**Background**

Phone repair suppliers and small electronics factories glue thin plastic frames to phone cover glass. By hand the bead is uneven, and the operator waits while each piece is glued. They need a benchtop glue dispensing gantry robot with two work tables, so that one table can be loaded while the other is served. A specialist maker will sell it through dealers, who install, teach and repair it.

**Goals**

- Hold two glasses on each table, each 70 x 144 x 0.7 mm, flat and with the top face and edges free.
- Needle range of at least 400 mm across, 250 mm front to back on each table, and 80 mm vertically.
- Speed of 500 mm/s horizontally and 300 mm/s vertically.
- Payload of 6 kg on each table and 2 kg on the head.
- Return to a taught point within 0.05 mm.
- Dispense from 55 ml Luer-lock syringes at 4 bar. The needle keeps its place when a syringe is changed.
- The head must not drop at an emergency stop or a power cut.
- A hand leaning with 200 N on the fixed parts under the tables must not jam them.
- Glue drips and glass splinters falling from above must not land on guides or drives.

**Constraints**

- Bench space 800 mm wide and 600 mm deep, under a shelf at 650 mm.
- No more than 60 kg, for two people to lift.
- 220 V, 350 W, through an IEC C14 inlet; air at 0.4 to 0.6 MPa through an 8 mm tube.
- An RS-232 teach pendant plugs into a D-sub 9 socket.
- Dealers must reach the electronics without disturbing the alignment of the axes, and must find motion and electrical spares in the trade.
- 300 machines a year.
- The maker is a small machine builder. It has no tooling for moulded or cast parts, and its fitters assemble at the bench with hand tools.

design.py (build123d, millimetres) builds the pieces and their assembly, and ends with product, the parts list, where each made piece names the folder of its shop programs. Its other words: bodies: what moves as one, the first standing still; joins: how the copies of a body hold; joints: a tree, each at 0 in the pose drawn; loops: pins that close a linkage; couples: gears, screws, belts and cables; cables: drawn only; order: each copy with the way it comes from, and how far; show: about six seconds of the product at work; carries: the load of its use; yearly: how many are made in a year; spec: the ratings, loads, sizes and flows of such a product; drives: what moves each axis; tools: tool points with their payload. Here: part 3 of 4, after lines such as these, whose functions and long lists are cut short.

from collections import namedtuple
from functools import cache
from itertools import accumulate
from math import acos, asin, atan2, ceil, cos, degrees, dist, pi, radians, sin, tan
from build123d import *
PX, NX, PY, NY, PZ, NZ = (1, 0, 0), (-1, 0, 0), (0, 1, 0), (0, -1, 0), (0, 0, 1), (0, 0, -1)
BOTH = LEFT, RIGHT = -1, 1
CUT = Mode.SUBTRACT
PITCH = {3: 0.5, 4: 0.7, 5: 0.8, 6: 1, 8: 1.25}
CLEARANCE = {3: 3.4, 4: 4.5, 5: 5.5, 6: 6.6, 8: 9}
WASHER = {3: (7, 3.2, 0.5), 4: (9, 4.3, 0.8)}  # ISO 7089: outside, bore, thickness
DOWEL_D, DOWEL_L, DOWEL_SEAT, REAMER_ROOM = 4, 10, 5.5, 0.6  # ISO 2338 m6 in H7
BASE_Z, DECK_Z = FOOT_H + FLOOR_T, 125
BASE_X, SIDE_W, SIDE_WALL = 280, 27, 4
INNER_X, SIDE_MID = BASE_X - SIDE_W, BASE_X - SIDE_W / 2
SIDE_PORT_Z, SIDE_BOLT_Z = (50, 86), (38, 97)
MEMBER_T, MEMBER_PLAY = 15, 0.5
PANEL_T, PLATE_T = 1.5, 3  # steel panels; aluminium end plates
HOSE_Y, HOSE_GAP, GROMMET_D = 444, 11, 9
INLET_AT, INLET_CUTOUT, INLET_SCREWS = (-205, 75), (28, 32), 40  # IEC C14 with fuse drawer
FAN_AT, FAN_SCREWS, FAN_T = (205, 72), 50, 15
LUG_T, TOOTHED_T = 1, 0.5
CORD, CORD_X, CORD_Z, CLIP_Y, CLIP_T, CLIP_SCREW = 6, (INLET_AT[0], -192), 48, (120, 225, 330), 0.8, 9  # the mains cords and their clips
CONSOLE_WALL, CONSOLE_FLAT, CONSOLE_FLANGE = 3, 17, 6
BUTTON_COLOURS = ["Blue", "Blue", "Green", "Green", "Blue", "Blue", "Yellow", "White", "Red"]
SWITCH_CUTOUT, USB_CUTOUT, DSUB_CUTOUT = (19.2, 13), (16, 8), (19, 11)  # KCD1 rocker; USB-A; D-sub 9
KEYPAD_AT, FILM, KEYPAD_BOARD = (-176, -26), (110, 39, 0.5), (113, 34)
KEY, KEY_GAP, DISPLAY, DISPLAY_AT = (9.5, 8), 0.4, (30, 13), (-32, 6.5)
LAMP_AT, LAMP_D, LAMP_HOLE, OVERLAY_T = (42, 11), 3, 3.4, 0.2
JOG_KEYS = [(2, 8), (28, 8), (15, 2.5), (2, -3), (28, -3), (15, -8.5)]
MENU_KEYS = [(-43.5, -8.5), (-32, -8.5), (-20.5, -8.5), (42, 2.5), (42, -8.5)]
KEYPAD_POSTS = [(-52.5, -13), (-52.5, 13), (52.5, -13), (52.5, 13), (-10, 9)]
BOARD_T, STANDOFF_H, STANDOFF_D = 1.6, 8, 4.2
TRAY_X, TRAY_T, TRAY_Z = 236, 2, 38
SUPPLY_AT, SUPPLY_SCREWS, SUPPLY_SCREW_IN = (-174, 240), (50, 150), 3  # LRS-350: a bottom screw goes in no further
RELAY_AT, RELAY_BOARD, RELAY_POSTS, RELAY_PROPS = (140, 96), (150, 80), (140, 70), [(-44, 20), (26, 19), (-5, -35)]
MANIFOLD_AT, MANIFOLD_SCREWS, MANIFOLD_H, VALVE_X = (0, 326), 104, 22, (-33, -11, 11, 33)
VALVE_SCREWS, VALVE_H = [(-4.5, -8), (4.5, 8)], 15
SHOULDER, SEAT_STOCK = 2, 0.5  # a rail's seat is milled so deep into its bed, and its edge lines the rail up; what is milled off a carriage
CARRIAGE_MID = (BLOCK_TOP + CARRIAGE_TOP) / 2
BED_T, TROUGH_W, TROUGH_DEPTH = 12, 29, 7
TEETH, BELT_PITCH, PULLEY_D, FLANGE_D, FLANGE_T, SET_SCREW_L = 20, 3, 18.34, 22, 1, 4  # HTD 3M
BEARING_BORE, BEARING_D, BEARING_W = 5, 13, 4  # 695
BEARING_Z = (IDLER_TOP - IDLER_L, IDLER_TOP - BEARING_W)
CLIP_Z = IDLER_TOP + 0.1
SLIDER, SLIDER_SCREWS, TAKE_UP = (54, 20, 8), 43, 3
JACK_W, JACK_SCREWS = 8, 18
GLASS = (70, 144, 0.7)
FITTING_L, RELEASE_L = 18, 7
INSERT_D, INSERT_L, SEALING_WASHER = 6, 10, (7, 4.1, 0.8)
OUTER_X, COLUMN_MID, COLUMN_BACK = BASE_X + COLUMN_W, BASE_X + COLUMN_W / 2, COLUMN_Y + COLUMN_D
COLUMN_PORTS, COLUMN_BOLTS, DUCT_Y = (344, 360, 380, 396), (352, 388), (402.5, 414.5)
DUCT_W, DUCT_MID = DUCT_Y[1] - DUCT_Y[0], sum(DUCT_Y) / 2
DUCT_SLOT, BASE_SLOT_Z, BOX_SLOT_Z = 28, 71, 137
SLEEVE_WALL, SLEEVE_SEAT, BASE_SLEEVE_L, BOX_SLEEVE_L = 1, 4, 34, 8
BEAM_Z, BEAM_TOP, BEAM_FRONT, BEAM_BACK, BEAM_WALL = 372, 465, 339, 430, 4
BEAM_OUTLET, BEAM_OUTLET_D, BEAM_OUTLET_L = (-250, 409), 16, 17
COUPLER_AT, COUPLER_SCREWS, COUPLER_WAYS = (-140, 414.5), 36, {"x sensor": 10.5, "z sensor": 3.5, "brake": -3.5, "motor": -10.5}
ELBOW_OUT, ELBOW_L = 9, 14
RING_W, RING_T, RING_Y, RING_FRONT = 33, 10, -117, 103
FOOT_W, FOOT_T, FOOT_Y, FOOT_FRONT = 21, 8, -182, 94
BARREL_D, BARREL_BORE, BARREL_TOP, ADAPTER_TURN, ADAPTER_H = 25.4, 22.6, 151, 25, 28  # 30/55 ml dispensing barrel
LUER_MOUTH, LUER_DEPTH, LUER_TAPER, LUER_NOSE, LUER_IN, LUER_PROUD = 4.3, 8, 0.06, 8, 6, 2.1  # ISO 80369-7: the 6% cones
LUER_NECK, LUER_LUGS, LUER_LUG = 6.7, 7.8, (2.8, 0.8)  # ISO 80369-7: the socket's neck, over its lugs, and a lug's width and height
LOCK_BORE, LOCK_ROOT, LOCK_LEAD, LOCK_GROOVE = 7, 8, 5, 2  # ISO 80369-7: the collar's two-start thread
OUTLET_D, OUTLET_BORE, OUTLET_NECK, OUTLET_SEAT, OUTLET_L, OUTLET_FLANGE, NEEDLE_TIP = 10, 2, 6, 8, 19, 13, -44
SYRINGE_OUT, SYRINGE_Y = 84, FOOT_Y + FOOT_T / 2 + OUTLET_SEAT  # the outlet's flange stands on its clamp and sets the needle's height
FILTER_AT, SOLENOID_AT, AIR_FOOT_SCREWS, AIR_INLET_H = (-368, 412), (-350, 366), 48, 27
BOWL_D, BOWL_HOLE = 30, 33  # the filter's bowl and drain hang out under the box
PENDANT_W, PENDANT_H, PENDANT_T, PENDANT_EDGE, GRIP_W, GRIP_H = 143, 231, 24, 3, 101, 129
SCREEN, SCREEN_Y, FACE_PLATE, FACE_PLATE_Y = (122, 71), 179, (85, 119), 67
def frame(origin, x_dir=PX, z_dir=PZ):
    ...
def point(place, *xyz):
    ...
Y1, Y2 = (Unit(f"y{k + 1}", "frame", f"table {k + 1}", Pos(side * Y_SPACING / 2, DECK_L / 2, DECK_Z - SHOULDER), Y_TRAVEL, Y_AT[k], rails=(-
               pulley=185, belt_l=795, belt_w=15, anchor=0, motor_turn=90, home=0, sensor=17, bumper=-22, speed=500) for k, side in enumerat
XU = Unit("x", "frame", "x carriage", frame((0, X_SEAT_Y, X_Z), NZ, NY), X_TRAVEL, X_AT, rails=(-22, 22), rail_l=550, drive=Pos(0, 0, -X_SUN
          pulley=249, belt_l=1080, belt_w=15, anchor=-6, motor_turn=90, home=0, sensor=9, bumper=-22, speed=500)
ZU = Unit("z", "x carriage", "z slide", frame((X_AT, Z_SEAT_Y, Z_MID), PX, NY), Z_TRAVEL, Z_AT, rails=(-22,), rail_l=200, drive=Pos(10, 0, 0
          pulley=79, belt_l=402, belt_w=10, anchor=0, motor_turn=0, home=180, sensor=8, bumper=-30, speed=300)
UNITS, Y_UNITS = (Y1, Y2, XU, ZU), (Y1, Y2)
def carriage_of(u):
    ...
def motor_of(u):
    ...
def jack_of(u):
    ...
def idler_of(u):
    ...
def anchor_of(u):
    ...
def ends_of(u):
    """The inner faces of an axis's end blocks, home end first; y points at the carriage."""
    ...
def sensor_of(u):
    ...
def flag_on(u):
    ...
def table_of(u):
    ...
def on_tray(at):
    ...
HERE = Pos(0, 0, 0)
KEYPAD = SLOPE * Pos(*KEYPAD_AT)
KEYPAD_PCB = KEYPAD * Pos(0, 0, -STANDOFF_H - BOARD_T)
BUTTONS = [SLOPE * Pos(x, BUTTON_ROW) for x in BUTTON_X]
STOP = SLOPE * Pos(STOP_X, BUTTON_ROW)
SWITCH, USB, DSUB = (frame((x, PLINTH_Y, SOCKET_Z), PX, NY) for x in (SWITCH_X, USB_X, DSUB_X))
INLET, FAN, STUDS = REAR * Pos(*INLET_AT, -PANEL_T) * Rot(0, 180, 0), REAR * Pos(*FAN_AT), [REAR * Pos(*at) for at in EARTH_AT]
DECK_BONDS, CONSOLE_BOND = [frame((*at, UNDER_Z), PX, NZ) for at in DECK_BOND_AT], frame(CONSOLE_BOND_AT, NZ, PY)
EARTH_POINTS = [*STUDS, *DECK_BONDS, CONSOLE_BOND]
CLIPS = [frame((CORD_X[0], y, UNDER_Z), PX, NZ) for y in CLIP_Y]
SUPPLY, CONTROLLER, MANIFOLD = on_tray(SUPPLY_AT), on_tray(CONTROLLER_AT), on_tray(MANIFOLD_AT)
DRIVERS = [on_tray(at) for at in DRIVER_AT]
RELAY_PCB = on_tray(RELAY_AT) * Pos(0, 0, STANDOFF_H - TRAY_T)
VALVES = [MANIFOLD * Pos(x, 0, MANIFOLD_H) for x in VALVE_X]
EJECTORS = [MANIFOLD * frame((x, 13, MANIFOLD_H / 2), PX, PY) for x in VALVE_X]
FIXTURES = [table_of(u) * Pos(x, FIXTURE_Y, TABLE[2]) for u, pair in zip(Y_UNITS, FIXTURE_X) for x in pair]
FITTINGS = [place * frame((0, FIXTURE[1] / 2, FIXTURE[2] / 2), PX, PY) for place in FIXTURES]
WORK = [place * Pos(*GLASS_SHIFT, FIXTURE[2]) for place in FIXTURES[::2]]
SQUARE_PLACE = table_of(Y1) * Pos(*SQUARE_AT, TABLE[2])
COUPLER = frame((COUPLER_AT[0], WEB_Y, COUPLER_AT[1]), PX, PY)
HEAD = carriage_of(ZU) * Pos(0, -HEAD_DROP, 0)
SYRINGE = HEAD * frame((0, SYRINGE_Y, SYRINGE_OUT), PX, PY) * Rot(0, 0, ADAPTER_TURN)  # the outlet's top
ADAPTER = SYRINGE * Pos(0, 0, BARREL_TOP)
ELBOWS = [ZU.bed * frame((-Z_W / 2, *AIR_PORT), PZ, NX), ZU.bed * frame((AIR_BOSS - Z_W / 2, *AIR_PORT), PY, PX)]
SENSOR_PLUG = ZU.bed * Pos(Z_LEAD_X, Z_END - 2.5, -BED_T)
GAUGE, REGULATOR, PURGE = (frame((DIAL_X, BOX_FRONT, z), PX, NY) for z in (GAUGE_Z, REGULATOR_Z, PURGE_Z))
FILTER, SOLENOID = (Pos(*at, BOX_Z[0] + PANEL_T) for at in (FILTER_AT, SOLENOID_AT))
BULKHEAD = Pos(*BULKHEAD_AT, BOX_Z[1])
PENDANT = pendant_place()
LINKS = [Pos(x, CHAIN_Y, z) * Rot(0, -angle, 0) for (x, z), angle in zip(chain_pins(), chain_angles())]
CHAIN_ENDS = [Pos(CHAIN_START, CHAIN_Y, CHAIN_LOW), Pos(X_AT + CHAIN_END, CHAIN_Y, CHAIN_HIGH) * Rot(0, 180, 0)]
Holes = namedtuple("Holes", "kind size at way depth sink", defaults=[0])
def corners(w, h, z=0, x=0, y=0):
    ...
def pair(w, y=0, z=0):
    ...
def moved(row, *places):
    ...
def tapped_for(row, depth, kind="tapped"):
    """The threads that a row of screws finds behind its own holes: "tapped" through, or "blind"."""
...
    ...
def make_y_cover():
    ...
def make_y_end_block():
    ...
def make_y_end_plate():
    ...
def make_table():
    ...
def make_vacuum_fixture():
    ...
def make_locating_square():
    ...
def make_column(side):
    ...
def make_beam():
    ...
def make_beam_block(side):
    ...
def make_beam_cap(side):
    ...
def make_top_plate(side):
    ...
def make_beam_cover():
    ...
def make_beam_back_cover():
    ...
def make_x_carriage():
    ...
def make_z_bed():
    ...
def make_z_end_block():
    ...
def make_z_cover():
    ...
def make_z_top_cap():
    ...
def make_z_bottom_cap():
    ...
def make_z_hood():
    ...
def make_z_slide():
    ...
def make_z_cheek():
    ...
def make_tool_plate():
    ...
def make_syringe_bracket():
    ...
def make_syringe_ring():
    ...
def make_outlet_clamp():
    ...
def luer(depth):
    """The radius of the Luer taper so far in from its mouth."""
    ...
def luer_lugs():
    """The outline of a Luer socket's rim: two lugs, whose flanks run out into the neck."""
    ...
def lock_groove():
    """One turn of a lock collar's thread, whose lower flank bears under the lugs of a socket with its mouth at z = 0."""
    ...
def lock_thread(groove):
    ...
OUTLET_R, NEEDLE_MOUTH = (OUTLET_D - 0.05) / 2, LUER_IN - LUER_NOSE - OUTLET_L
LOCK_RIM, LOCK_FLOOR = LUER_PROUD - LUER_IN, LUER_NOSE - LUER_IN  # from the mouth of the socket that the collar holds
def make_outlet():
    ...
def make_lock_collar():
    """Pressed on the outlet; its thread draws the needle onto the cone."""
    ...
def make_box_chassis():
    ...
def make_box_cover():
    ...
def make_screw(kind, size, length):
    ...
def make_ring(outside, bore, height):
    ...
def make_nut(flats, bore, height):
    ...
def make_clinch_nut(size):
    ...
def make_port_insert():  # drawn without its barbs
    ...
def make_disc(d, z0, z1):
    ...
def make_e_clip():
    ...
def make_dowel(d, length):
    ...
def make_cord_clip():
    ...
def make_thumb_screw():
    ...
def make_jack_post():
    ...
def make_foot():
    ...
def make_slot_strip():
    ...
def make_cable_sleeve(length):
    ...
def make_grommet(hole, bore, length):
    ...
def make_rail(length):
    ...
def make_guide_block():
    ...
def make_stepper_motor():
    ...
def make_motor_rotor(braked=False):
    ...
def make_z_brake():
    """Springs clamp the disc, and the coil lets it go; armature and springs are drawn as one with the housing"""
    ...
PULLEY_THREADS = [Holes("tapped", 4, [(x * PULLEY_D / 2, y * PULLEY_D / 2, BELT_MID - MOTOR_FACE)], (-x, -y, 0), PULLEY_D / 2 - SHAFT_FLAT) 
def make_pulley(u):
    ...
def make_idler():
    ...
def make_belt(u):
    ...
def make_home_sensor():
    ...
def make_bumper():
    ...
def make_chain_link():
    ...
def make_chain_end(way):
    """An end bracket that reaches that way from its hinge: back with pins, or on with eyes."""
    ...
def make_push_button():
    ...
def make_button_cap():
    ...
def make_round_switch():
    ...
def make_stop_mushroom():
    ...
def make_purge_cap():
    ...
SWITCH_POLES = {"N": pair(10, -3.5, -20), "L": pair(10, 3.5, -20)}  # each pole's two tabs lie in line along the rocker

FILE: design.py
def make_power_switch():
    w, h = (v - 0.2 for v in SWITCH_CUTOUT)
    with BuildPart() as part:
        pad(oblong(21, 15, 1), 0, 2)
        pad(oblong(w, h, 1.2), -14, 0)
        pad(symmetric((w / 2, -9), (w / 2 + 0.5, -CONSOLE_WALL)), -3, 3, Plane.XZ)  # snap wings
        pad(oblong(0.8, 4.8, 0.2, SWITCH_POLES["N"] + SWITCH_POLES["L"]), -20, -14)
    return part.part


def make_power_rocker():
    with BuildPart() as part:
        pad(outline((-7.5, 2), (7.5, 2), (7.5, 6), (0, 3.6), (-7.5, 3)), -5, 5, Plane.XZ)
    return part.part


USB_THREADS, DSUB_THREADS = tapped_for(USB_FIXING, 7), tapped_for(DSUB_FIXING, 4)


def make_usb_socket():
    with BuildPart() as part:
        pad(oblong(37, 11, 5.5), -11, -CONSOLE_WALL)
        pad(oblong(18, 11, 2), -26, -11)
        pad(oblong(14.5, 7, 1), -CONSOLE_WALL, 0)
        block(-6.25, 6.25, -2.55, 2.55, -9, 0, CUT)  # USB-A
        block(-5.5, 5.5, 0.3, 2.1, -9, -0.5)
        drill(USB_THREADS)
    return part.part


def d_shell():  # D-sub 9
    return symmetric((7.2, -4, 2), (8.6, 4, 2))


def make_pendant_socket():
    with BuildPart() as part:
        pad(oblong(31, 12.5, 1), -CONSOLE_WALL - 4, -CONSOLE_WALL)
        pad(d_shell(), -14, 3)
        rod(1.1, -1, 3, [(2.77 * (k - 4) / 2, 1.42 * (-1) ** k, 0) for k in range(9)], mode=CUT)
        drill(DSUB_THREADS)
    return part.part


@cache
def make_key():
    with BuildPart() as part:
        block(-3, 3, -3, 3, 0, 3.5)
        rod(3.5, 3.5, 5.5)
        pad(oblong(*KEY, 1.5), 5.5, STANDOFF_H + FILM[2] - 0.05)
        chamfer(part.edges().group_by(Axis.Z)[-1], 0.4)
    return part.part


def make_display():
    with BuildPart() as part:
        pad(oblong(*DISPLAY, 0.5), 0, STANDOFF_H)
        for x in (-9.5, 0, 9.5):
            pad(oblong(4, 0.9, 0.2, [(x, y) for y in (-4.4, 0, 4.4)]), STANDOFF_H - 0.3, STANDOFF_H, mode=CUT)
            pad(oblong(0.9, 3.6, 0.2, corners(5.4, 4.4, x=x)), STANDOFF_H - 0.3, STANDOFF_H, mode=CUT)
    return part.part


# ================================================================ bought: electrics
INLET_TABS = {"L": (-7, 4, -24), "N": (7, 4, -24), "PE": (0, -6, -24)}
SUPPLY_TERMINALS = {name: (9.5 * (k - 4), -100, 18) for k, name in enumerate(("L", "N", "PE", "0V a", "0V b", "0V", "24V", "24V b", "24V a"))}
SUPPLY_THREADS = tapped_for(SUPPLY_FIXING, SUPPLY_SCREW_IN + 0.5)
DRIVER_PLUGS = {"signals": (-32, -28, 22), "supply": (-32, 2, 22), "motor": (-32, 28, 22)}


def controller_plug(row, k):
    """Keyed plugs in two rows of fourteen: inputs at the front (-1), axes and outputs at the rear (1)."""
    return 9.5 * (k - 6.5), row * 39, 16


def make_mains_inlet():
    with BuildPart() as part:
        pad(symmetric((15, -18, 3), (26, 0, 5), (15, 18, 3)), 0, 3)
        pad(oblong(INLET_CUTOUT[0] - 0.6, INLET_CUTOUT[1] - 0.6, 2), -18, 0)
        pad(symmetric((12, -3), (12, 8), (7, 13)), -14, 3, mode=CUT)  # IEC C14
        pad(oblong(2, 4, 0.3, [(-7, 3), (7, 3), (0, 7)]), -14, -1)
        block(-11, 11, -14, -6, 3, 4)  # fuse drawer
        pad(oblong(0.8, 4.8, 0.2, INLET_TABS.values()), -24, -18)
        drill(INLET_HOLES)
    return part.part


def make_earth_lug():
    with BuildPart() as part:
        rod(9, 0, LUG_T)
        block(-2.5, 2.5, 0, 14, 0, LUG_T)
        block(-2.5, 2.5, 9, 14, LUG_T, 4)
        rod(4.3, 0, LUG_T, mode=CUT)
    return part.part


def make_toothed_washer():
    with BuildPart() as part:
        with BuildSketch():
            Circle(4)
            Circle(2.15, mode=CUT)
            with PolarLocations(4, 8):
                Rectangle(1.8, 1.2, mode=CUT)
        extrude(amount=TOOTHED_T)
    return part.part


CONTACT_D, CONTACT_L = 3, 24  # the contacts of each connector are drawn as one pin

def coupler_port(name, side):
    return side * CONTACT_L / 2, COUPLER_WAYS[name], 18


def make_harness_coupler():
    with BuildPart() as part:
        block(-23, 23, -15, 15, 0, 2)
        block(-3, 3, -15, 15, 2, 24)
        for name in COUPLER_WAYS:  # keyed sockets with their plugs
            x, y, z = coupler_port(name, RIGHT)
            block(-x, x, y - 3.2, y + 3.2, z - 4, z + 4)
            rod(CONTACT_D, -x, x, [(0, y, z)], PX, CUT)
        drill(COUPLER_HOLES)
    return part.part


SENSOR_PLUG_L = 14


def make_sensor_plug():
    wall = BED_T + SHOULDER
    tip = wall + 1.5  # lower than a guide block's underside
    with BuildPart() as part:
        pad(oblong(7, 7, 1), -SENSOR_PLUG_L, 0)
        rod(4.9, 0, tip)
        pad(symmetric((2.9, wall), (2.2, tip)), -1, 1, Plane.XZ)  # barbs
        block(-0.8, 0.8, -3, 3, 3, tip, CUT)
        rod(3, -3, tip, mode=CUT)
    return part.part


def make_fan():
    with BuildPart() as part:
        pad(oblong(60, 60, 4), 0, FAN_T)
        rod(57, 0, FAN_T, mode=CUT)
        rod(24, 0, 13)
        block(-29, 29, -1.5, 1.5, 0, 2)
        with Locations(*[Rot(0, 0, 360 / 7 * k) * Pos(19, 0, 8) * Rot(35, 0, 0) for k in range(7)]):
            Box(16.5, 13, 1)
        drill(tapped_for(FAN_FIXING, FAN_T, "clear"))
    return part.part


def make_power_supply():
    with BuildPart() as part:
        block(-57.5, 57.5, -107.5, 107.5, 0, 30)
        block(-56, 56, -107.5, -92, 16, 30, CUT)
        rod(6.5, -2, 0, SUPPLY_TERMINALS.values())
        pad(oblong(3, 44, 1.5, [(6 * k, 55) for k in range(-4, 5)]), 28, 30, mode=CUT)
        drill(SUPPLY_THREADS)
    return part.part


def make_stepper_driver():
    with BuildPart() as part:
        block(-38, 38, -59, 59, 0, 3)
        block(-26, 38, -50, 50, 3, 34)
        pad(oblong(12, 20, 1, DRIVER_PLUGS.values()), 3, 22)
        pad(oblong(3, 110, 0.5, [(8 + 6 * k, 0) for k in range(5)]), 26, 34, mode=CUT)
        pad(oblong(CLEARANCE[4], CLEARANCE[4] + 6, 3, [(0, s * 59) for s in BOTH]), 0, 3, mode=CUT)  # open screw slots
    return part.part


def make_controller():
    with BuildPart() as part:
        block(-80, 80, -45, 45, 0, 2)
        block(-71, 71, -34, 34, 2, 24)
        pad(oblong(8, 9, 0.5, [controller_plug(row, k) for row in BOTH for k in range(14)]), 2, 16)
        drill(CONTROLLER_HOLES)
    return part.part


# ================================================================ bought: air
MANIFOLD_THREADS = [moved(tapped_for(VALVE_HOLES, 6.5), *[Pos(x, 0, MANIFOLD_H) for x in VALVE_X]), Holes("tapped", 5, [(x, 13, MANIFOLD_H / 2) for x in VALVE_X], NY, 6)]
MANIFOLD_INLET, VALVE_PLUG, EJECTOR_L = (-72, -6, MANIFOLD_H / 2), (0, -26, 21), 42


def make_valve_manifold():
    with BuildPart() as part:
        block(-58, 58, -13, 13, 0, MANIFOLD_H)
        rod(12, 0, 14, [MANIFOLD_INLET], PX)
        rod(4, 0, 112, [MANIFOLD_INLET], PX, CUT)
        rod(2, MANIFOLD_H / 2, MANIFOLD_H, [(x, y, 0) for x in VALVE_X for y in (MANIFOLD_INLET[1], 8)], mode=CUT)
        drill(MANIFOLD_HOLES, *MANIFOLD_THREADS)
    return part.part


def make_vacuum_valve():
    with BuildPart() as part:
        block(-8, 8, -13, 13, 0, VALVE_H)
        block(-7.5, 7.5, -34, -13, 0.5, 17)
        pad(oblong(8, 6, 0.5, [VALVE_PLUG]), 17, VALVE_PLUG[2])
        drill(VALVE_HOLES)
    return part.part


def make_ejector():
    with BuildPart() as part:
        rod(5, -4, 0)
        pad(hexagon(12), 0, 6)
        rod(11.5, 6, EJECTOR_L)
        rod(2.5, -4, EJECTOR_L, mode=CUT)
        rod(3, 0, 6, [(0, 0, 18)], NY, CUT)  # exhaust
    return part.part


def make_hose_fitting():
    with BuildPart() as part:
        rod(5, -5, 0)
        pad(hexagon(10), 0, 5)
        rod(10, 5, FITTING_L - RELEASE_L)
        rod(6.2, 5, FITTING_L - 2)
        rod(2.5, -5, FITTING_L, mode=CUT)
    return part.part


def make_elbow():
    with BuildPart() as part:
        rod(5, -4, 0)
        pad(hexagon(8), 0, 3.5)
        turned((0, 3.5), (4.2, 3.5), (4.2, ELBOW_OUT + 5.2, 2), (0, ELBOW_OUT + 5.2))
        rod(9.4, 0, ELBOW_L - 2, [(0, 0, ELBOW_OUT)], PX)
        rod(11.5, ELBOW_L - 2, ELBOW_L, [(0, 0, ELBOW_OUT)], PX)
        rod(2.5, -4, ELBOW_OUT, mode=CUT)
        rod(3, -1.5, ELBOW_L, [(0, 0, ELBOW_OUT)], PX, CUT)
    return part.part


BULKHEAD_ENDS = (-14, 13)


def make_bulkhead():
    with BuildPart() as part:
        rod(12, *BULKHEAD_ENDS)
        pad(hexagon(15), 0, 4)
        rod(13.5, 6, 11)
        rod(3, *BULKHEAD_ENDS, mode=CUT)
    return part.part


GAUGE_PORT, DIAL_SCREWS = (0, 0, -38), pair(7, -10)


def make_gauge_case():
    with BuildPart() as part:
        turned((1.2, GAUGE_PORT[2]), (5, GAUGE_PORT[2]), (5, -22), (21, -22), (21, 1.5), (24, 1.5), (24, 7, 2), (19, 7), (19, 6.5), (20, 6.5), (20, 5.5),
               (19, 5.5), (19, 3), (20, 3), (20, 1), (0.75, 1), (0.75, 4.2), (0, 4.2), (0, -20), (1.2, -20))
        rod(1.6, -2, 1, DIAL_SCREWS, mode=CUT)
    return part.part


def make_gauge_flange():
    with BuildPart() as part:
        rod(61, 0, 1.5)
        rod(42, 0, 1.5, mode=CUT)
        drill(GAUGE_HOLES)
    return part.part


def make_gauge_dial():
    with BuildPart() as part:
        rod(40, 1, 3)
        rod(2.5, 1, 3, mode=CUT)
        for count, length in ((21, 2), (6, 4)):
            with Locations((0, 0, 3)), PolarLocations(18 - length / 2, count, -45, 270, endpoint=True):
                Box(length, 0.6, 0.6, mode=CUT)
        rod(2.8, 3, 3.6, DIAL_SCREWS)
        rod(1.6, -2, 1, DIAL_SCREWS)
    return part.part


def make_gauge_pointer():
    with BuildPart() as part:
        rod(4.5, 3.2, 4.8)
        pad(Rot(0, 0, 130) * symmetric((1.4, -7), (0.3, 16)), 3.8, 4.3)
        rod(1.5, 3.2, 4.2, mode=CUT)
    return part.part


REGULATOR_PORTS = {"in": (-9, -8, -58), "out": (9, -8, -58), "gauge": (0, 8, -58)}


def make_regulator():
    with BuildPart() as part:
        turned((0, -PANEL_T), (15, -PANEL_T), (15, 11), (13, 11), (13, 18), (14.2, 18), (14, 35, 2), (0, 35))
        rod(2, 20, 35, [point(Rot(0, 0, 30 * k), 14.5, 0, 0) for k in range(12)], mode=CUT)
        pad(oblong(40, 40, 4), -46, -PANEL_T)
        rod(11, 0, 12, REGULATOR_PORTS.values())
        rod(3, 0, 10, REGULATOR_PORTS.values(), mode=CUT)
    return part.part


AIR_FOOT_THREADS = tapped_for(AIR_FOOT_HOLES, 5)
FILTER_PORTS = {"glue": (-10, 8, 54), "vacuum": (0, -5, 54)}
SOLENOID_PORTS = {"in": (-10, 8, 42), "out": (10, 8, 42), "plug": (0, -12, 62)}


def make_air_filter():
    with BuildPart() as part:
        block(-29, 29, -19, 20, 0, 5)
        rod(BOWL_HOLE, 0, 5, mode=CUT)
        block(-18, 18, 18, 20, 5, 42)
        block(-18, 18, -18, 18, 12, 42)
        turned((0, -44), (4, -44), (4, -36), (BOWL_D / 2, -32, 5), (BOWL_D / 2, 12), (0, 12))
        for at, way, d, length in ((FILTER_PORTS["glue"], NZ, 10, 12), (FILTER_PORTS["vacuum"], NZ, 12, 12), ((0, 42, AIR_INLET_H), NY, 15, 22)):
            rod(d, 0, length, [at], way)
            rod(d - 7, 0, 10, [at], way, CUT)  # the inlet takes an 8 mm tube
        drill(AIR_FOOT_THREADS)
    return part.part


def make_glue_solenoid():
    with BuildPart() as part:
        block(-29, 29, -10, 10, 0, 5)
        block(-18, 18, -24, 16, 0, 30)
        pad(oblong(22, 22, 3, [SOLENOID_PORTS["plug"]]), 30, 56)
        pad(oblong(9, 7, 0.5, [SOLENOID_PORTS["plug"]]), 56, 62)
        ports = [SOLENOID_PORTS["in"], SOLENOID_PORTS["out"]]
        rod(10, 0, 12, ports, NZ)
        rod(3, 0, 10, ports, NZ, CUT)
        drill(AIR_FOOT_THREADS)
    return part.part


# ================================================================ bought: syringe and work
BARREL_INSIDE, GLUE_TOP = [(1, 3), (3, 3.6), (BARREL_BORE / 2, 8.6, 7)], 127


def make_syringe_barrel():
    groove = lock_groove()
    with BuildPart() as part:
        turned((LOCK_BORE / 2, LOCK_RIM), (5.2, LOCK_RIM), (5.2, LOCK_FLOOR), (LOCK_BORE / 2, LOCK_FLOOR))
        lock_thread(groove)
        turned((0, -LUER_IN), (luer(LUER_IN), -LUER_IN), (luer(-LOCK_FLOOR), LOCK_FLOOR), (5.2, LOCK_FLOOR), (5.2, 3.2), (BARREL_D / 2, 7.8, 8), (BARREL_D / 2, BARREL_TOP), (0, BARREL_TOP))
        pad(oblong(42, 27, 13.5), BARREL_TOP - 2, BARREL_TOP)
        turned((0, -LUER_IN), (1, -LUER_IN), *BARREL_INSIDE, (BARREL_BORE / 2, BARREL_TOP), (0, BARREL_TOP), mode=CUT)
    return part.part


def make_adhesive():
    with BuildPart() as part:
        turned((0, 3.1), *[(p[0] - 0.03, p[1] + 0.03, *p[2:]) for p in BARREL_INSIDE], (BARREL_BORE / 2 - 0.03, GLUE_TOP - 8), (0, GLUE_TOP - 8))
    return part.part


def make_syringe_piston():
    r = BARREL_BORE / 2
    with BuildPart() as part:
        turned((0, GLUE_TOP - 8), (r, GLUE_TOP - 8), (r, GLUE_TOP), (r - 1, GLUE_TOP), (r - 1.5, GLUE_TOP - 6), (0, GLUE_TOP - 6))
    return part.part


O_RING_Z, PLUG_R, GLAND_R = -7, BARREL_BORE / 2 - 0.3, BARREL_BORE / 2 - 1.65


def make_air_adapter():
    with BuildPart() as part:
        pad(symmetric((3, -14, 10), (27.5, -6, 3), (27.5, 6, 3), (3, 14, 10)), -5, 6)
        pad(symmetric((3, -11.5, 8), (25, -4, 2), (25, 4, 2), (3, 11.5, 8)), 3, 6, mode=CUT)
        block(-21.5, 21.5, -15, 15, -2, 0, CUT)  # the hooks twist under the barrel's flange
        block(-17, 17, -15, 15, -5, -2, CUT)
        turned((0, -11), (PLUG_R - 0.7, -11), (PLUG_R, -10.3), (PLUG_R, O_RING_Z - 1.3), (GLAND_R, O_RING_Z - 1.3), (GLAND_R, O_RING_Z + 1.3), (PLUG_R, O_RING_Z + 1.3),
               (PLUG_R, 0), (4.8, 0), (4.8, 15, 1), (3, 15), (3, 19), (5.2, 19, 1), (5.2, ADAPTER_H, 1), (0, ADAPTER_H))
        rod(2.5, -11, ADAPTER_H, mode=CUT)
    return part.part


def make_adapter_seal():
    with BuildPart() as part:
        with Locations((0, 0, O_RING_Z)):
            Torus(GLAND_R + 0.85, 1)
    return part.part


def make_needle():
    mouth, hub = NEEDLE_MOUTH, LUER_NECK / 2 - 0.2
    with BuildPart() as part:
        turned((0, mouth), (hub, mouth), (hub, mouth - 8), (1.8, mouth - 10), (1.5, mouth - 14), (0.55, mouth - 14), (0.55, NEEDLE_TIP), (0, NEEDLE_TIP))
        pad(luer_lugs(), mouth - LUER_LUG[1], mouth)
        with Locations((0, 0, mouth - 7.5)), PolarLocations(2.9, 4):  # ribs to twist it by
            Box(1.4, 0.8, 5)
        turned((0, mouth), (luer(0), mouth), (luer(7.5), mouth - 7.5), (0.35, mouth - 10), (0.35, NEEDLE_TIP), (0, NEEDLE_TIP), mode=CUT)
    return part.part


def make_cover_glass():
    with BuildPart() as part:
        with BuildSketch():
            RectangleRounded(*GLASS[:2], 7)
            with Locations((0, -63)):
                Circle(6, mode=CUT)
            with Locations((0, 65)):
                SlotOverall(16, 2.5, mode=CUT)
        extrude(amount=GLASS[2])
    return part.part


FRAME_W, FRAME_T = 2, 0.8


def make_phone_frame():
    with BuildPart() as part:
        with BuildSketch(Plane.XY.offset(GLASS[2])):
            RectangleRounded(*GLASS[:2], 7)
            RectangleRounded(GLASS[0] - 2 * FRAME_W, GLASS[1] - 2 * FRAME_W, 7 - FRAME_W, mode=CUT)
        extrude(amount=FRAME_T)
    return part.part


# ================================================================ bought: teach pendant
PENDANT_KEY, PENDANT_LAMPS = (12.5, 7), [(-36.5, 122, 0), (-27.5, 122, 0)]
PENDANT_JOG = [(-28, 109), (-28, 99), (-28, 89.5), (-9, 109.5), (-9, 96.5), (8.5, 103), (8.5, 91), (26, 109.5), (26, 96.5)]
PENDANT_EDIT = [(15.3 * (i - 2), 78 - 9.6 * j) for i in range(5) for j in range(7) if not (i == 4 and j > 4)]
PENDANT_DIGITS = [p for p in PENDANT_EDIT if abs(p[0]) < 20 and 25 < p[1] < 62]


@cache
def pendant_keys(group, grow=0):
    with BuildSketch() as keys:
        if group == "jog":
            add(oblong(PENDANT_KEY[0] + grow, PENDANT_KEY[1] + grow, 1.2, PENDANT_JOG + PENDANT_DIGITS))
        else:
            add(oblong(PENDANT_KEY[0] + grow, PENDANT_KEY[1] + grow, 1.2, [p for p in PENDANT_EDIT if p not in PENDANT_DIGITS]))
            add(oblong(PENDANT_KEY[0] + grow, 16.6 + grow, 1.2, [(30.6, 25.2)]))
    return keys.sketch


def make_pendant_case():
    with BuildPart() as part:
        pad(symmetric((GRIP_W / 2, 0, 8), (GRIP_W / 2 - 1, GRIP_H - 3, 12), (PENDANT_W / 2, GRIP_H + 3, 8), (PENDANT_W / 2, PENDANT_H, 9)), -PENDANT_T, 0)
        chamfer(part.edges().group_by(Axis.Z)[0], PENDANT_EDGE)
        fillet(part.edges().group_by(Axis.Z)[-1], PENDANT_EDGE)
        pad(oblong(*SCREEN, 1.5, [(0, SCREEN_Y)]), -3, 0, mode=CUT)
        pad(oblong(*FACE_PLATE, 1.5, [(0, FACE_PLATE_Y)]), -3, 0, mode=CUT)
        rod(4, -PENDANT_T, 0, [(s * (GRIP_W / 2 + 0.5), 24 + 9 * k, 0) for s in BOTH for k in range(9)], mode=CUT)  # grip
        pad(oblong(32, 13, 2, [(0, -PENDANT_T / 2)]), 0, 6, Plane.XZ, CUT)  # its cable's socket
        pad(Pos(0, -PENDANT_T / 2) * d_shell(), 1, 6, Plane.XZ)
    return part.part


def make_pendant_screen():
    with BuildPart() as part:
        pad(oblong(*SCREEN, 1.5, [(0, SCREEN_Y)]), -3, -1)
        pad(oblong(SCREEN[0] - 9, SCREEN[1] - 8, 0.5, [(0, SCREEN_Y)]), -1.5, -1, mode=CUT)
    return part.part


def make_pendant_face():
    with BuildPart() as part:
        pad(oblong(*FACE_PLATE, 1.5, [(0, FACE_PLATE_Y)]), -1.4, -0.4)
        for group in ("jog", "edit"):
            pad(pendant_keys(group, 0.6), -1.4, -0.4, mode=CUT)
        rod(2, -1.4, -0.4, PENDANT_LAMPS, mode=CUT)
    return part.part


def make_pendant_key_mat(group):
    low = -3 if group == "jog" else -2.2
    with BuildPart() as part:
        pad(oblong(FACE_PLATE[0] - 1, FACE_PLATE[1] - 1, 1.5, [(0, FACE_PLATE_Y)]), low, low + 0.8)
        pad(pendant_keys(group), low + 0.8, 0.6)
        if group == "edit":
            pad(pendant_keys("jog", 0.6), low, low + 0.8, mode=CUT)
    return part.part


# ================================================================ screws: what each set holds, its kind, size and length, its places and the body it rides on
Screws = namedtuple("Screws", "kind size length places body")


def screws(kind, length, row, *places, body="frame"):
    row = moved(row, *places) if len(places) == 1 else row
    seats = [Plane(Vector(p) + Vector(row.way) * row.sink, z_dir=-Vector(row.way)).location for p in row.at]
    return Screws(kind, row.size, length, seats if len(places) < 2 else [place * seat for place in places for seat in seats], body)


def on_washer(row, washer):
    return row._replace(sink=row.sink - washer[2])


SCREWS = {  # those of motors, pulleys, guides, belt grips and the head go in with medium thread-locker
    "keypad": screws("Button", 5, KEYPAD_FIXING._replace(size=3), KEYPAD_PCB),
    "usb": screws("Button", 8, USB_FIXING, USB),
    "console": screws("Cap", 20, CONSOLE_FIXING),
    "rear member": screws("Cap", 20, REAR_FIXING),
    "deck": screws("Cap", 12, DECK_FIXING),
    "floor": screws("Button", 10, FLOOR_FIXING),
    "tray": screws("Button", 8, TRAY_FIXING),
    "supply": screws("Button", 5, SUPPLY_FIXING, SUPPLY),
    "drivers": screws("Button", 8, DRIVER_HOLES, *DRIVERS),
    "controller": screws("Button", 8, CONTROLLER_HOLES, CONTROLLER),
    "relay board": screws("Button", 5, RELAY_FIXING._replace(size=3), RELAY_PCB),
    "manifold": screws("Cap", 30, MANIFOLD_HOLES, MANIFOLD),
    "valves": screws("Cap", 20, VALVE_HOLES, *VALVES),
    "inlet": screws("Button", 8, INLET_HOLES, INLET),
    "fan": screws("Button", 20, FAN_FIXING, FAN),
    "rear cover": screws("Button", 8, REAR_COVER_FIXING),
    "beam cover": screws("Countersunk", 10, COVER_FIXING),
    "back cover": screws("Button", 5, BACK_COVER_FIXING),
    "z bed": screws("Cap", 16, Z_MOUNT, ZU.bed, body=ZU.on),
    "z cover": screws("Countersunk", 10, Z_COVER_FIXING, *ends_of(ZU), body=ZU.on),
    "z hood": screws("Countersunk", 10, HOOD_FIXING, ZU.bed, body=ZU.on),
    "tool plate": screws("Cap", 10, TOOL_FIXING, HEAD, body=ZU.moves),
    "bracket": screws("Button", 12, BRACKET_FIXING, HEAD, body=ZU.moves),
    "ring": screws("Countersunk", 12, RING_FIXING, HEAD, body=ZU.moves),
    "outlet clamp": screws("Countersunk", 12, FOOT_FIXING, HEAD, body=ZU.moves),
    "outlet": Screws("Cap", 3, 8, [HEAD * Pos(0, FOOT_Y, SYRINGE_OUT + OUTLET_R + 8)], ZU.moves),
    "deck bonds": screws("Button", 8, BOND_FIXING, *DECK_BONDS),
    "console bond": screws("Button", 8, BOND_FIXING, CONSOLE_BOND),
    "clips": screws("Button", 8, CLIP_FIXING, *CLIPS),
    "coupler": screws("Button", 6, COUPLER_HOLES, COUPLER),
    "gauge": screws("Button", 5, GAUGE_HOLES, GAUGE),
    "air feet": screws("Button", 6, AIR_FOOT_HOLES, FILTER, SOLENOID),
    "box": screws("Button", 6, BOX_FIXING),
    "box cover": screws("Button", 5, BOX_COVER_FIXING),
    "box stay": screws("Button", 5, on_washer(BOX_STAY, WASHER[3])),
}
for k, side in enumerate(BOTH):
    SCREWS |= {
        ("front member", k): screws("Cap", 16, member_fixing(side)),
        ("console cap", k): screws("Countersunk", 10, console_cap_holes(side)),
        ("column", k): screws("Cap", 60, column_fixing(side)),
        ("beam", k): screws("Cap", 35, beam_fixing(side)),
        ("beam block", k): screws("Cap", 100, block_fixing(side)),
        ("beam cap", k): screws("Countersunk", 8, beam_cap_holes(side)),
        ("top plate", k): screws("Countersunk", 8, top_plate_holes(side)),
        ("z block", k): screws("Cap", 16, Z_BLOCK_FIXING, ends_of(ZU)[k], body=ZU.on),
        ("z cap", k): screws("Countersunk", 10, Z_CAP_FIXING, ends_of(ZU)[k], body=ZU.on),
        ("chain", k): screws("Countersunk", (8, 6)[k], CHAIN_FIXING[k], CHAIN_ENDS[k], body=("frame", ZU.on)[k]),
    }
for k, u in enumerate(UNITS):
    SCREWS |= {
        ("rails", k): screws("Cap", 12, rail_holes(u.rail_l), *[u.bed * Pos(x, 0, 0) for x in u.rails], body=u.on),
        ("motor", k): screws("Cap", 12, MOTOR_HOLES, motor_of(u), body=u.on),
        ("slider", k): screws("Cap", 16, on_washer(SLIDER_SLOTS, WASHER[4]), idler_of(u), body=u.on),
        ("jack block", k): screws("Cap", 16, JACK_FIXING, jack_of(u), body=u.on),
        ("jack", k): screws("Cap", *((16, JACK_PUSH._replace(sink=JACK_W + TAKE_UP - 16)) if u is XU else (20, JACK_DRAW)), jack_of(u), body=u.on),  # 63 N a strand: half the peak pull
        ("sensor", k): screws("Button", 6, SENSOR_HOLES, sensor_of(u), body=u.on),
        ("clamp", k): screws("Countersunk", 12, CLAMP_HOLES, anchor_of(u), body=u.moves),
        ("anchor", k): screws(*(("Cap", 20) if u is XU else ("Countersunk", 12)), anchor_holes(u), carriage_of(u), body=u.moves),
        ("blocks", k): screws("Cap", 8, block_holes(u), carriage_of(u), body=u.moves),
        ("flag", k): screws("Button", 5, FLAG_HOLES, carriage_of(u) * flag_on(u), body=u.moves),
        **{("hub", k, j): screws("Set", SET_SCREW_L, row._replace(sink=row.depth - SET_SCREW_L), motor_of(u), body=f"{u.name} rotor") for j, row in enumerate(PULLEY_THREADS)},
    }
for k, u in enumerate(Y_UNITS):
    SCREWS |= {("table", k): screws("Cap", 12, TABLE_FIXING, table_of(u), body=u.moves),
               ("fixtures", k): screws("Cap", 16, on_washer(FIXTURE_FIXING, SEALING_WASHER), *FIXTURES[2 * k:2 * k + 2], body=u.moves),
               ("cheek", k): screws("Countersunk", 10, CHEEK_FIXING, HEAD * CHEEKS[k], body=ZU.moves)}
    for j, end in enumerate(ends_of(u)):
        SCREWS |= {("y block", k, j): screws("Cap", 25, Y_BLOCK_FIXING, end),
                   ("y plate", k, j): screws("Countersunk", 10, Y_PLATE_FIXING, end),
                   ("y cover", k, j): screws("Button", 10, Y_COVER_FIXING, end)}

# The sets that go into clinch nuts: the sheet that carries the nuts, and how far under the heads they sit.
CLINCHED = {key: (sheet, row.depth + t) for sheet, t, rows in (
    ("Tray-1", TRAY_T, {"tray": TRAY_FIXING, "drivers": DRIVER_HOLES, "controller": CONTROLLER_HOLES, "manifold": MANIFOLD_HOLES}),
    ("Rear cover-1", PANEL_T, {"inlet": INLET_HOLES}),
    ("Box chassis-1", PANEL_T, {"gauge": GAUGE_HOLES, "box cover": BOX_COVER_FIXING})) for key, row in rows.items()}


Dowels = namedtuple("Dowels", "size length places seat body")


def dowels(row, seat, place=HERE, length=DOWEL_L, body="frame"):
    """Pressed to the bottom of a row of holes in the copy that is their seat."""
    row = moved(row, place)
    return Dowels(row.size, length, [Plane(Vector(p) + Vector(row.way) * row.depth, z_dir=-Vector(row.way)).location for p in row.at], seat, body)


DOWELS = {"deck": dowels(DECK_DOWELS, "Deck-1"), "z bed": dowels(Z_DOWELS, "Z bed-1", ZU.bed, body=ZU.on)}
for k, (side, column, u) in enumerate(zip(BOTH, ("Left column-1", "Right column-1"), Y_UNITS)):
    DOWELS |= {("column", k): dowels(column_dowels(side), column, length=24), ("beam block", k): dowels(block_dowels(side), column),
               ("beam", k): dowels(beam_dowels(side), "Beam-1"), ("table", k): dowels(TABLE_DOWELS, f"Y saddle-{k + 1}", table_of(u), body=u.moves)}


def dowel_copies(*sort):
    return [place * make_dowel(*sort) for d in DOWELS.values() if d[:2] == sort for place in d.places]


def under_heads(depth, *keys):
    """Places on the shanks of these sets, so far under the heads, that face the tips."""
    return [place * Pos(0, 0, -depth) * Rot(180, 0, 0) for key in keys for place in SCREWS[key].places]


def clinch_nuts(size):
    return copies(make_clinch_nut(size), [place for key, (_, depth) in CLINCHED.items() if SCREWS[key].size == size for place in under_heads(depth, key)])


def screw_copies(*sort):
    return [place * make_screw(*sort) for s in SCREWS.values() if s[:3] == sort for place in s.places]


def copies(piece, places):
    return [place * piece for place in places]


def caps(colour):
    return copies(make_button_cap(), [place for place, c in zip(BUTTONS, BUTTON_COLOURS) if c == colour])


if __name__ == "__main__":
    y_ends = [end for u in Y_UNITS for end in ends_of(u)]
    bearings = [idler_of(u) * Pos(0, 0, z) for u in UNITS for z in BEARING_Z]
    on_keypad = KEYPAD * Pos(0, 0, -STANDOFF_H)
    standoffs = [KEYPAD * Pos(*p) * Rot(180, 0, 0) for p in KEYPAD_POSTS] + [on_tray(RELAY_AT) * Pos(x, y, -TRAY_T) for x, y, _ in RELAY_FIXING.at]
    nut_bars = [frame((s * INNER_X, y, sum(SIDE_BOLT_Z) / 2), PZ, (-s, 0, 0)) for s in BOTH for y in COLUMN_BOLTS]
    panel_nuts = [place * Pos(0, 0, -CONSOLE_WALL - 4) for place in (*BUTTONS, STOP)] + [PURGE * Pos(0, 0, -PANEL_T - 4)]
    assembly = Compound(children=[
        HERE * make_deck(),  # Deck-1
        HERE * make_base_side(LEFT),  # Left base side-1
        HERE * make_base_side(RIGHT),  # Right base side-1
        HERE * make_front_member(),  # Front member-1
        HERE * make_rear_member(),  # Rear member-1
        HERE * make_console(),  # Console-1
        HERE * make_console_cap(LEFT),  # Left console cap-1
        HERE * make_console_cap(RIGHT),  # Right console cap-1
        HERE * make_floor(),  # Floor-1
        HERE * make_tray(),  # Tray-1
        HERE * make_rear_cover(),  # Rear cover-1
        *copies(make_slot_strip(), [Pos(s * SIDE_MID, 0, DECK_Z) for s in BOTH]),  # Slot strip
        *copies(make_grommet(GROMMET_D, 6, 10), [Pos(x, HOSE_Y, DECK_Z) for x in HOSE_X]),  # Hose grommet
        *copies(make_foot(), [Pos(*p) for p in FOOT_HOLES.at]),  # Foot
        *copies(make_push_button(), BUTTONS),  # Push button
        *caps("Blue"),  # Blue button cap
        *caps("Green"),  # Green button cap
        *caps("Yellow"),  # Yellow button cap
        *caps("White"),  # White button cap
        *caps("Red"),  # Red button cap
        STOP * make_round_switch(),  # Emergency stop-1
        STOP * make_stop_mushroom(),  # Stop mushroom-1
        *copies(make_nut(19, 16, 4), panel_nuts),  # Panel nut
        SWITCH * make_power_switch(),  # Power switch-1
        SWITCH * make_power_rocker(),  # Power rocker-1
        USB * make_usb_socket(),  # USB socket-1
        DSUB * make_pendant_socket(),  # Pendant socket-1
        *copies(make_jack_post(), [DSUB * Pos(*p) for p in DSUB_FIXING.at]),  # Jack post
        KEYPAD * make_keypad_film(),  # Keypad film-1
        KEYPAD * Pos(0, 0, FILM[2]) * make_keypad_overlay(),  # Keypad overlay-1
        KEYPAD_PCB * make_keypad_board(),  # Keypad board-1
        *copies(make_key(), [on_keypad * Pos(*p) for p in JOG_KEYS]),  # Jog key
        *copies(make_key(), [on_keypad * Pos(*p) for p in MENU_KEYS]),  # Menu key
        on_keypad * Pos(*DISPLAY_AT) * make_display(),  # Display-1

        on_keypad * Pos(*LAMP_AT) * make_disc(LAMP_D, 0, STANDOFF_H),  # Keypad lamp-1
        *copies(make_ring(STANDOFF_D, 3, STANDOFF_H), standoffs),  # Standoff
        SUPPLY * make_power_supply(),  # Power supply-1
        *copies(make_stepper_driver(), DRIVERS),  # Stepper driver
        CONTROLLER * make_controller(),  # Controller-1
        RELAY_PCB * make_relay_board(),  # Relay board-1
        MANIFOLD * make_valve_manifold(),  # Valve manifold-1
        *copies(make_vacuum_valve(), VALVES),  # Vacuum valve
        *copies(make_ejector(), EJECTORS),  # Ejector
        INLET * make_mains_inlet(),  # Mains inlet-1
        FAN * make_fan(),  # Fan-1
        *copies(make_nut(5.5, 3, 2.4), under_heads(PANEL_T + FAN_T, "fan")),  # Fan nut
        *copies(make_disc(4, 0, 10), [place * Pos(0, 0, -PANEL_T) for place in STUDS]),  # Earth stud
        *copies(make_toothed_washer(), EARTH_POINTS),  # Toothed washer
        *copies(make_earth_lug(), [place * Pos(0, 0, TOOTHED_T) for place in EARTH_POINTS]),  # Earth lug
        *copies(make_nut(7, 4, 3.2), [place * Pos(0, 0, TOOTHED_T + LUG_T) for place in STUDS]),  # Earth nut
        *copies(make_cord_clip(), CLIPS),  # Cord clip
        *copies(make_grommet(GROMMET_D, CORD, MEMBER_T), [frame((x, MEMBER_T, CORD_Z), PX, PY) for x in CORD_X]),  # Cord grommet
        *copies(make_rail(Y1.rail_l), [u.bed * Pos(x, 0, 0) for u in Y_UNITS for x in u.rails]),  # Y rail
        *copies(make_rail(XU.rail_l), [XU.bed * Pos(x, 0, 0) for x in XU.rails]),  # X rail
        ZU.bed * Pos(ZU.rails[0], 0, 0) * make_rail(ZU.rail_l),  # Z rail-1
        *copies(make_guide_block(), [carriage_of(u) * place for u in UNITS for place in block_places(u)]),  # Guide block
        *copies(make_stepper_motor(), map(motor_of, (Y1, Y2, XU))),  # Stepper motor
        *copies(make_motor_rotor(), map(motor_of, (Y1, Y2, XU))),  # Motor rotor
        motor_of(ZU) * make_stepper_motor(),  # Z motor-1
        motor_of(ZU) * make_motor_rotor(braked=True),  # Z motor rotor-1
        motor_of(ZU) * make_z_brake(),  # Z brake-1
        *copies(make_pulley(XU), map(motor_of, (Y1, Y2, XU))),  # Pulley
        motor_of(ZU) * make_pulley(ZU),  # Z pulley-1
        *copies(make_belt(Y1), [u.bed for u in Y_UNITS]),  # Y belt
        XU.bed * XU.drive * make_belt(XU),  # X belt-1
        ZU.bed * ZU.drive * make_belt(ZU),  # Z belt-1
        *copies(make_tension_slider(), map(idler_of, UNITS)),  # Tension slider
        *copies(make_jack_block(), map(jack_of, UNITS)),  # Jack block
        *copies(make_ring(*WASHER[4]), under_heads(0, *[("slider", k) for k in range(len(UNITS))])),  # Slider washer
        *copies(make_idler_pin(), map(idler_of, UNITS)),  # Idler pin
        *copies(make_idler(), map(idler_of, UNITS)),  # Idler
        *copies(make_idler_spacer(), [idler_of(u) * Pos(0, 0, BEARING_Z[0] + BEARING_W) for u in UNITS]),  # Idler spacer
        *copies(make_ring(7.6, BEARING_BORE, BEARING_W), bearings),  # Bearing inner ring
        *copies(make_ring(BEARING_D, 7.7, BEARING_W), bearings),  # Bearing outer ring
        *copies(make_e_clip(), [idler_of(u) * Pos(0, 0, CLIP_Z) * Rot(0, 0, -90) for u in UNITS]),  # E-clip
        *copies(make_belt_anchor(), map(anchor_of, UNITS)),  # Belt anchor
        *copies(make_belt_clamp(), map(anchor_of, UNITS)),  # Belt clamp
        *copies(make_home_flag(), [carriage_of(u) * flag_on(u) for u in UNITS]),  # Home flag
        *copies(make_home_sensor(), map(sensor_of, UNITS)),  # Home sensor
        *copies(make_bumper(), [end * frame((u.bumper, 0, CARRIAGE_MID), PX, PY) for u in UNITS for end in ends_of(u)]),  # Bumper
        *copies(make_y_saddle(), map(carriage_of, Y_UNITS)),  # Y saddle
        *copies(make_y_end_block(), y_ends),  # Y end block
        *copies(make_y_end_plate(), y_ends),  # Y end plate
        *copies(make_y_cover(), [u.bed for u in Y_UNITS]),  # Y cover
        *copies(make_table(), map(table_of, Y_UNITS)),  # Table
        SQUARE_PLACE * make_locating_square(),  # Locating square-1
        *copies(make_vacuum_fixture(), FIXTURES),  # Vacuum fixture
        *copies(make_ring(*SEALING_WASHER), under_heads(0, ("fixtures", 0), ("fixtures", 1))),  # Sealing washer
        *copies(make_port_insert(), FITTINGS),  # Port insert
        *copies(make_hose_fitting(), FITTINGS),  # Hose fitting
        *copies(make_ring(13, 6.2, RELEASE_L), [place * Pos(0, 0, FITTING_L - RELEASE_L) for place in FITTINGS]),  # Release ring
        *copies(make_cover_glass(), WORK),  # Cover glass
        *copies(make_phone_frame(), WORK),  # Phone frame
        HERE * make_column(LEFT),  # Left column-1
        HERE * make_column(RIGHT),  # Right column-1
        *copies(make_nut_bar(), nut_bars),  # Nut bar
        frame((-BASE_X - SLEEVE_SEAT, DUCT_MID, BASE_SLOT_Z), PY, PX) * make_cable_sleeve(BASE_SLEEVE_L),  # Base cable sleeve-1
        frame((SLEEVE_SEAT - OUTER_X, DUCT_MID, BOX_SLOT_Z), PY, NX) * make_cable_sleeve(BOX_SLEEVE_L),  # Box cable sleeve-1
        HERE * make_beam(),  # Beam-1
        Pos(*BEAM_OUTLET, BEAM_TOP) * make_grommet(BEAM_OUTLET_D, 14, BEAM_OUTLET_L),  # Beam grommet-1
        COUPLER * make_harness_coupler(),  # Harness coupler-1
        *copies(make_disc(CONTACT_D, 0, CONTACT_L), [COUPLER * frame(coupler_port(name, LEFT), PY, PX) for name in COUPLER_WAYS]),  # Coupler contact
        HERE * make_beam_block(LEFT),  # Left beam block-1
        HERE * make_beam_block(RIGHT),  # Right beam block-1
        HERE * make_beam_cap(LEFT),  # Left beam cap-1
        HERE * make_beam_cap(RIGHT),  # Right beam cap-1
        HERE * make_top_plate(LEFT),  # Left top plate-1
        HERE * make_top_plate(RIGHT),  # Right top plate-1
        HERE * make_beam_cover(),  # Beam cover-1
        HERE * make_beam_back_cover(),  # Beam back cover-1
        carriage_of(XU) * make_x_carriage(),  # X carriage-1
        CHAIN_ENDS[0] * make_chain_end(-1),  # Chain fixed end-1
        *copies(make_chain_link(), LINKS),  # Chain link
        CHAIN_ENDS[1] * make_chain_end(1),  # Chain moving end-1
        ZU.bed * make_z_bed(),  # Z bed-1
        *copies(make_z_end_block(), ends_of(ZU)),  # Z end block
        ZU.bed * make_z_cover(),  # Z cover-1
        ZU.bed * make_z_top_cap(),  # Z top cap-1
        ZU.bed * make_z_bottom_cap(),  # Z bottom cap-1
        ZU.bed * make_z_hood(),  # Z hood-1
        *copies(make_elbow(), ELBOWS),  # Elbow
        SENSOR_PLUG * make_sensor_plug(),  # Sensor plug-1
        carriage_of(ZU) * make_z_slide(),  # Z slide-1
        *copies(make_z_cheek(), [HEAD * turn for turn in CHEEKS]),  # Z cheek
        HEAD * make_tool_plate(),  # Tool plate-1
        HEAD * make_syringe_bracket(),  # Syringe bracket-1
        HEAD * make_syringe_ring(),  # Syringe ring-1
        HEAD * make_outlet_clamp(),  # Outlet clamp-1
        HEAD * Pos(0, RING_Y, SYRINGE_OUT + BARREL_D / 2) * make_thumb_screw(),  # Thumb screw-1
        SYRINGE * make_outlet(),  # Outlet-1
        SYRINGE * Pos(0, 0, NEEDLE_MOUTH) * make_lock_collar(),  # Lock collar-1
        SYRINGE * make_needle(),  # Needle-1
        SYRINGE * make_syringe_barrel(),  # Syringe barrel-1
        SYRINGE * make_adhesive(),  # Adhesive-1
        SYRINGE * make_syringe_piston(),  # Syringe piston-1
        ADAPTER * make_air_adapter(),  # Air adapter-1
        ADAPTER * make_adapter_seal(),  # Adapter seal-1
        HERE * make_box_chassis(),  # Box chassis-1
        HERE * make_box_cover(),  # Box cover-1
        GAUGE * make_gauge_case(),  # Gauge case-1
        GAUGE * make_gauge_flange(),  # Gauge flange-1
        GAUGE * make_gauge_dial(),  # Gauge dial-1
        GAUGE * make_gauge_pointer(),  # Gauge pointer-1
        GAUGE * make_disc(40, 5.5, 6.5),  # Gauge window-1
        REGULATOR * make_regulator(),  # Regulator-1
        REGULATOR * make_ring(37, 30, 10),  # Regulator nut-1
        PURGE * make_round_switch(),  # Purge button-1
        PURGE * make_purge_cap(),  # Purge cap-1
        FILTER * make_air_filter(),  # Air filter-1
        SOLENOID * make_glue_solenoid(),  # Glue solenoid-1
        BULKHEAD * make_bulkhead(),  # Bulkhead-1
        BULKHEAD * Pos(0, 0, -PANEL_T - 4) * make_nut(15, 12, 4),  # Bulkhead nut-1
        PENDANT * make_pendant_case(),  # Pendant case-1
        PENDANT * make_pendant_screen(),  # Pendant screen-1
        PENDANT * make_pendant_face(),  # Pendant face-1
        PENDANT * make_pendant_key_mat("jog"),  # Pendant jog keys-1
        PENDANT * make_pendant_key_mat("edit"),  # Pendant edit keys-1
        *copies(make_ring(*WASHER[3]), under_heads(0, "box stay")),  # Box washer
        *clinch_nuts(3),  # Clinch nut M3
        *clinch_nuts(4),  # Clinch nut M4
        *dowel_copies(4, 10),  # Dowel 4x10
        *dowel_copies(6, 24),  # Dowel 6x24
        *screw_copies("Button", 3, 5),  # Button screw M3x5
        *screw_copies("Button", 3, 6),  # Button screw M3x6
        *screw_copies("Button", 3, 8),  # Button screw M3x8
        *screw_copies("Button", 3, 10),  # Button screw M3x10
        *screw_copies("Button", 3, 20),  # Button screw M3x20
        *screw_copies("Button", 4, 5),  # Button screw M4x5
        *screw_copies("Button", 4, 6),  # Button screw M4x6
        *screw_copies("Button", 4, 8),  # Button screw M4x8
        *screw_copies("Button", 4, 10),  # Button screw M4x10
        *screw_copies("Button", 4, 12),  # Button screw M4x12
        *screw_copies("Cap", 3, 8),  # Cap screw M3x8
        *screw_copies("Cap", 3, 12),  # Cap screw M3x12
        *screw_copies("Cap", 3, 16),  # Cap screw M3x16
        *screw_copies("Cap", 3, 20),  # Cap screw M3x20
        *screw_copies("Cap", 4, 10),  # Cap screw M4x10
        *screw_copies("Cap", 4, 12),  # Cap screw M4x12
        *screw_copies("Cap", 4, 16),  # Cap screw M4x16
        *screw_copies("Cap", 4, 25),  # Cap screw M4x25
        *screw_copies("Cap", 4, 30),  # Cap screw M4x30
        *screw_copies("Cap", 5, 12),  # Cap screw M5x12
        *screw_copies("Cap", 5, 16),  # Cap screw M5x16
        *screw_copies("Cap", 5, 20),  # Cap screw M5x20
        *screw_copies("Cap", 6, 16),  # Cap screw M6x16
        *screw_copies("Cap", 6, 20),  # Cap screw M6x20
        *screw_copies("Cap", 6, 35),  # Cap screw M6x35
        *screw_copies("Cap", 6, 100),  # Cap screw M6x100
        *screw_copies("Cap", 8, 60),  # Cap screw M8x60
        *screw_copies("Countersunk", 3, 6),  # Countersunk screw M3x6
        *screw_copies("Countersunk", 3, 8),  # Countersunk screw M3x8
        *screw_copies("Countersunk", 3, 10),  # Countersunk screw M3x10
        *screw_copies("Countersunk", 3, 12),  # Countersunk screw M3x12
        *screw_copies("Countersunk", 4, 10),  # Countersunk screw M4x10
        *screw_copies("Set", 4, 4),  # Set screw M4x4
    ])


# ================================================================ parts list
PROFILE, PLATE, SHEET, STEEL, ZINC_SHEET = "aluminium 6063-T6", "aluminium 6061-T6", "aluminium 5052-H32", "steel DC01", "galvanised steel DX51D"
SATIN, BRIGHT, BLUE, WHITE, BLACK = "#cfcdc8 anodised aluminium", "aluminium", "#456a9e paint", "#ecebe6 paint", "black plastic"
CAP_COLOURS = {"Blue": "#323c6b", "Green": "#2c5c3c", "Yellow": "#d9b529", "White": "#eceae6", "Red": "#d8383f"}
STANDARD = {"Cap": "ISO4762", "Button": "ISO7380", "Countersunk": "ISO10642", "Set": "ISO4026"}


def made(material, finish, *pieces):
    return {piece: {"folder": piece.lower().replace(" ", "_"), "material": material, "finish": finish} for piece in pieces}


def bought(name, finish, material, grams=None, threads=None, **more):
    return {"bought": name, "finish": finish, "material": material, **({"grams": grams} if grams else {}), **({"threads": threads} if threads else {}), **more}


def thread(male, d, z0, z1, pitch=None):
    return [{"male": male, "d": d, "pitch": pitch or PITCH[d], "from": [0, 0, z0], "to": [0, 0, z1]}]


def threads_of(*rows):
    return [{"male": False, "d": r.size, "pitch": PITCH[r.size], "from": p, "to": tuple(Vector(p) + Vector(r.way) * r.depth)} for r in rows for p in r.at]


def screw_name(s):
    return f"{s.kind} screw M{s.size}x{s.length}"


def names(piece, count, k=0):
    """The k-th lot of so many copies of a piece."""
    return [f"{piece}-{count * k + n + 1}" for n in range(count)]


def numbered(pieces, sets=SCREWS):
    """The copies that belong to each set of screws or dowels, one of its piece for every place."""
    lots = {}
    for key, piece in pieces.items():
        before = sum(len(lot) for other, lot in lots.items() if pieces[other] == piece)
        lots[key] = [f"{piece}-{before + n + 1}" for n in range(len(sets[key].places))]
    return lots


SCREW_NAMES = numbered({key: screw_name(s) for key, s in SCREWS.items()})
CLINCH_NAMES = numbered({key: f"Clinch nut M{SCREWS[key].size}" for key in CLINCHED})
DOWEL_NAMES = numbered({key: f"Dowel {d.size}x{d.length}" for key, d in DOWELS.items()}, DOWELS)

GUIDE, STEPPER = "MGN15C miniature linear guide", "NEMA 23 stepper motor 57 x 56, 1.2 N m, 2.8 A"
BRAKE_MOTOR = STEPPER + ", with power-off brake 0.6 N m, 24 V 5 W"
CHAIN, SYRINGE_UNIT, ADAPTER_UNIT = "drag chain 15 x 17, pitch 20", "55 ml Luer-lock syringe filled with adhesive", "syringe air adapter 30/55 ml with O-ring"
BUTTON_UNIT, STOP_UNIT, PURGE_UNIT = "LA16 square push button switch 24 V", "LA16 latching emergency stop switch 24 V 3 A, normally closed", "LA16 round push button switch 24 V"
ROCKER_UNIT, KEY_UNIT, FITTING_UNIT = "two-pole rocker switch KCD1, 250 V 6 A", "tact switch 6 x 6 with key cap", "push-in fitting M5 for 6 mm tube"
GAUGE_UNIT, PENDANT_UNIT = "panel pressure gauge 40 mm, 0 to 1 MPa", "RS-232 teach pendant"
COUPLER_UNIT = "bracket with four keyed wire-to-wire connectors, 3 mm pitch, 5 A"
PIECES = {
    **made(PROFILE, SATIN, "Left base side", "Right base side", "Console", "Left column", "Right column", "Beam", "Beam cover", "X carriage", "Y saddle", "Y cover", "Z bed", "Z cover", "Z hood"),
    **made(PLATE, SATIN, "Front member", "Rear member", "Left beam block", "Right beam block", "Tool plate", "Z cheek"),
    **made(PLATE, BRIGHT, "Deck", "Table", "Y end block", "Z end block", "Z slide", "Syringe bracket", "Syringe ring", "Outlet clamp",
           "Tension slider", "Jack block", "Idler spacer", "Belt anchor"),
    **made("aluminium 7075-T6", BRIGHT, "Belt clamp"),
    **made(SHEET, BLUE, "Left console cap", "Right console cap", "Left beam cap", "Right beam cap", "Left top plate", "Right top plate", "Y end plate"),
    **made(SHEET, SATIN, "Beam back cover", "Z top cap", "Z bottom cap"),
    **made(ZINC_SHEET, "zinc steel", "Floor", "Tray", "Rear cover", "Home flag"),
    **made(STEEL, WHITE, "Box chassis", "Box cover"),
    **made("mild steel S235", "zinc steel", "Nut bar"),
    **made("alloy steel 42CrMo4", "blackened steel", "Idler pin"),
    **made("stainless steel 303", "stainless steel", "Outlet", "Lock collar"),
    **made("acetal (POM)", "#f4f2ee plastic", "Vacuum fixture"),
    **made("phenolic laminate", "#b5562c plastic", "Locating square"),
    **made("PC", "#a3a3a3 plastic", "Keypad film"),
    **made("PC", "clear", "Keypad overlay"),
    **made("FR4", "green plastic", "Keypad board", "Relay board"),
    **{screw_name(s): {"bought": f"{STANDARD[s.kind]} M{s.size}x{s.length}", "finish": "stainless steel"} for s in SCREWS.values()},
    "Bearing inner ring": {"bought": "BEARING 695"},
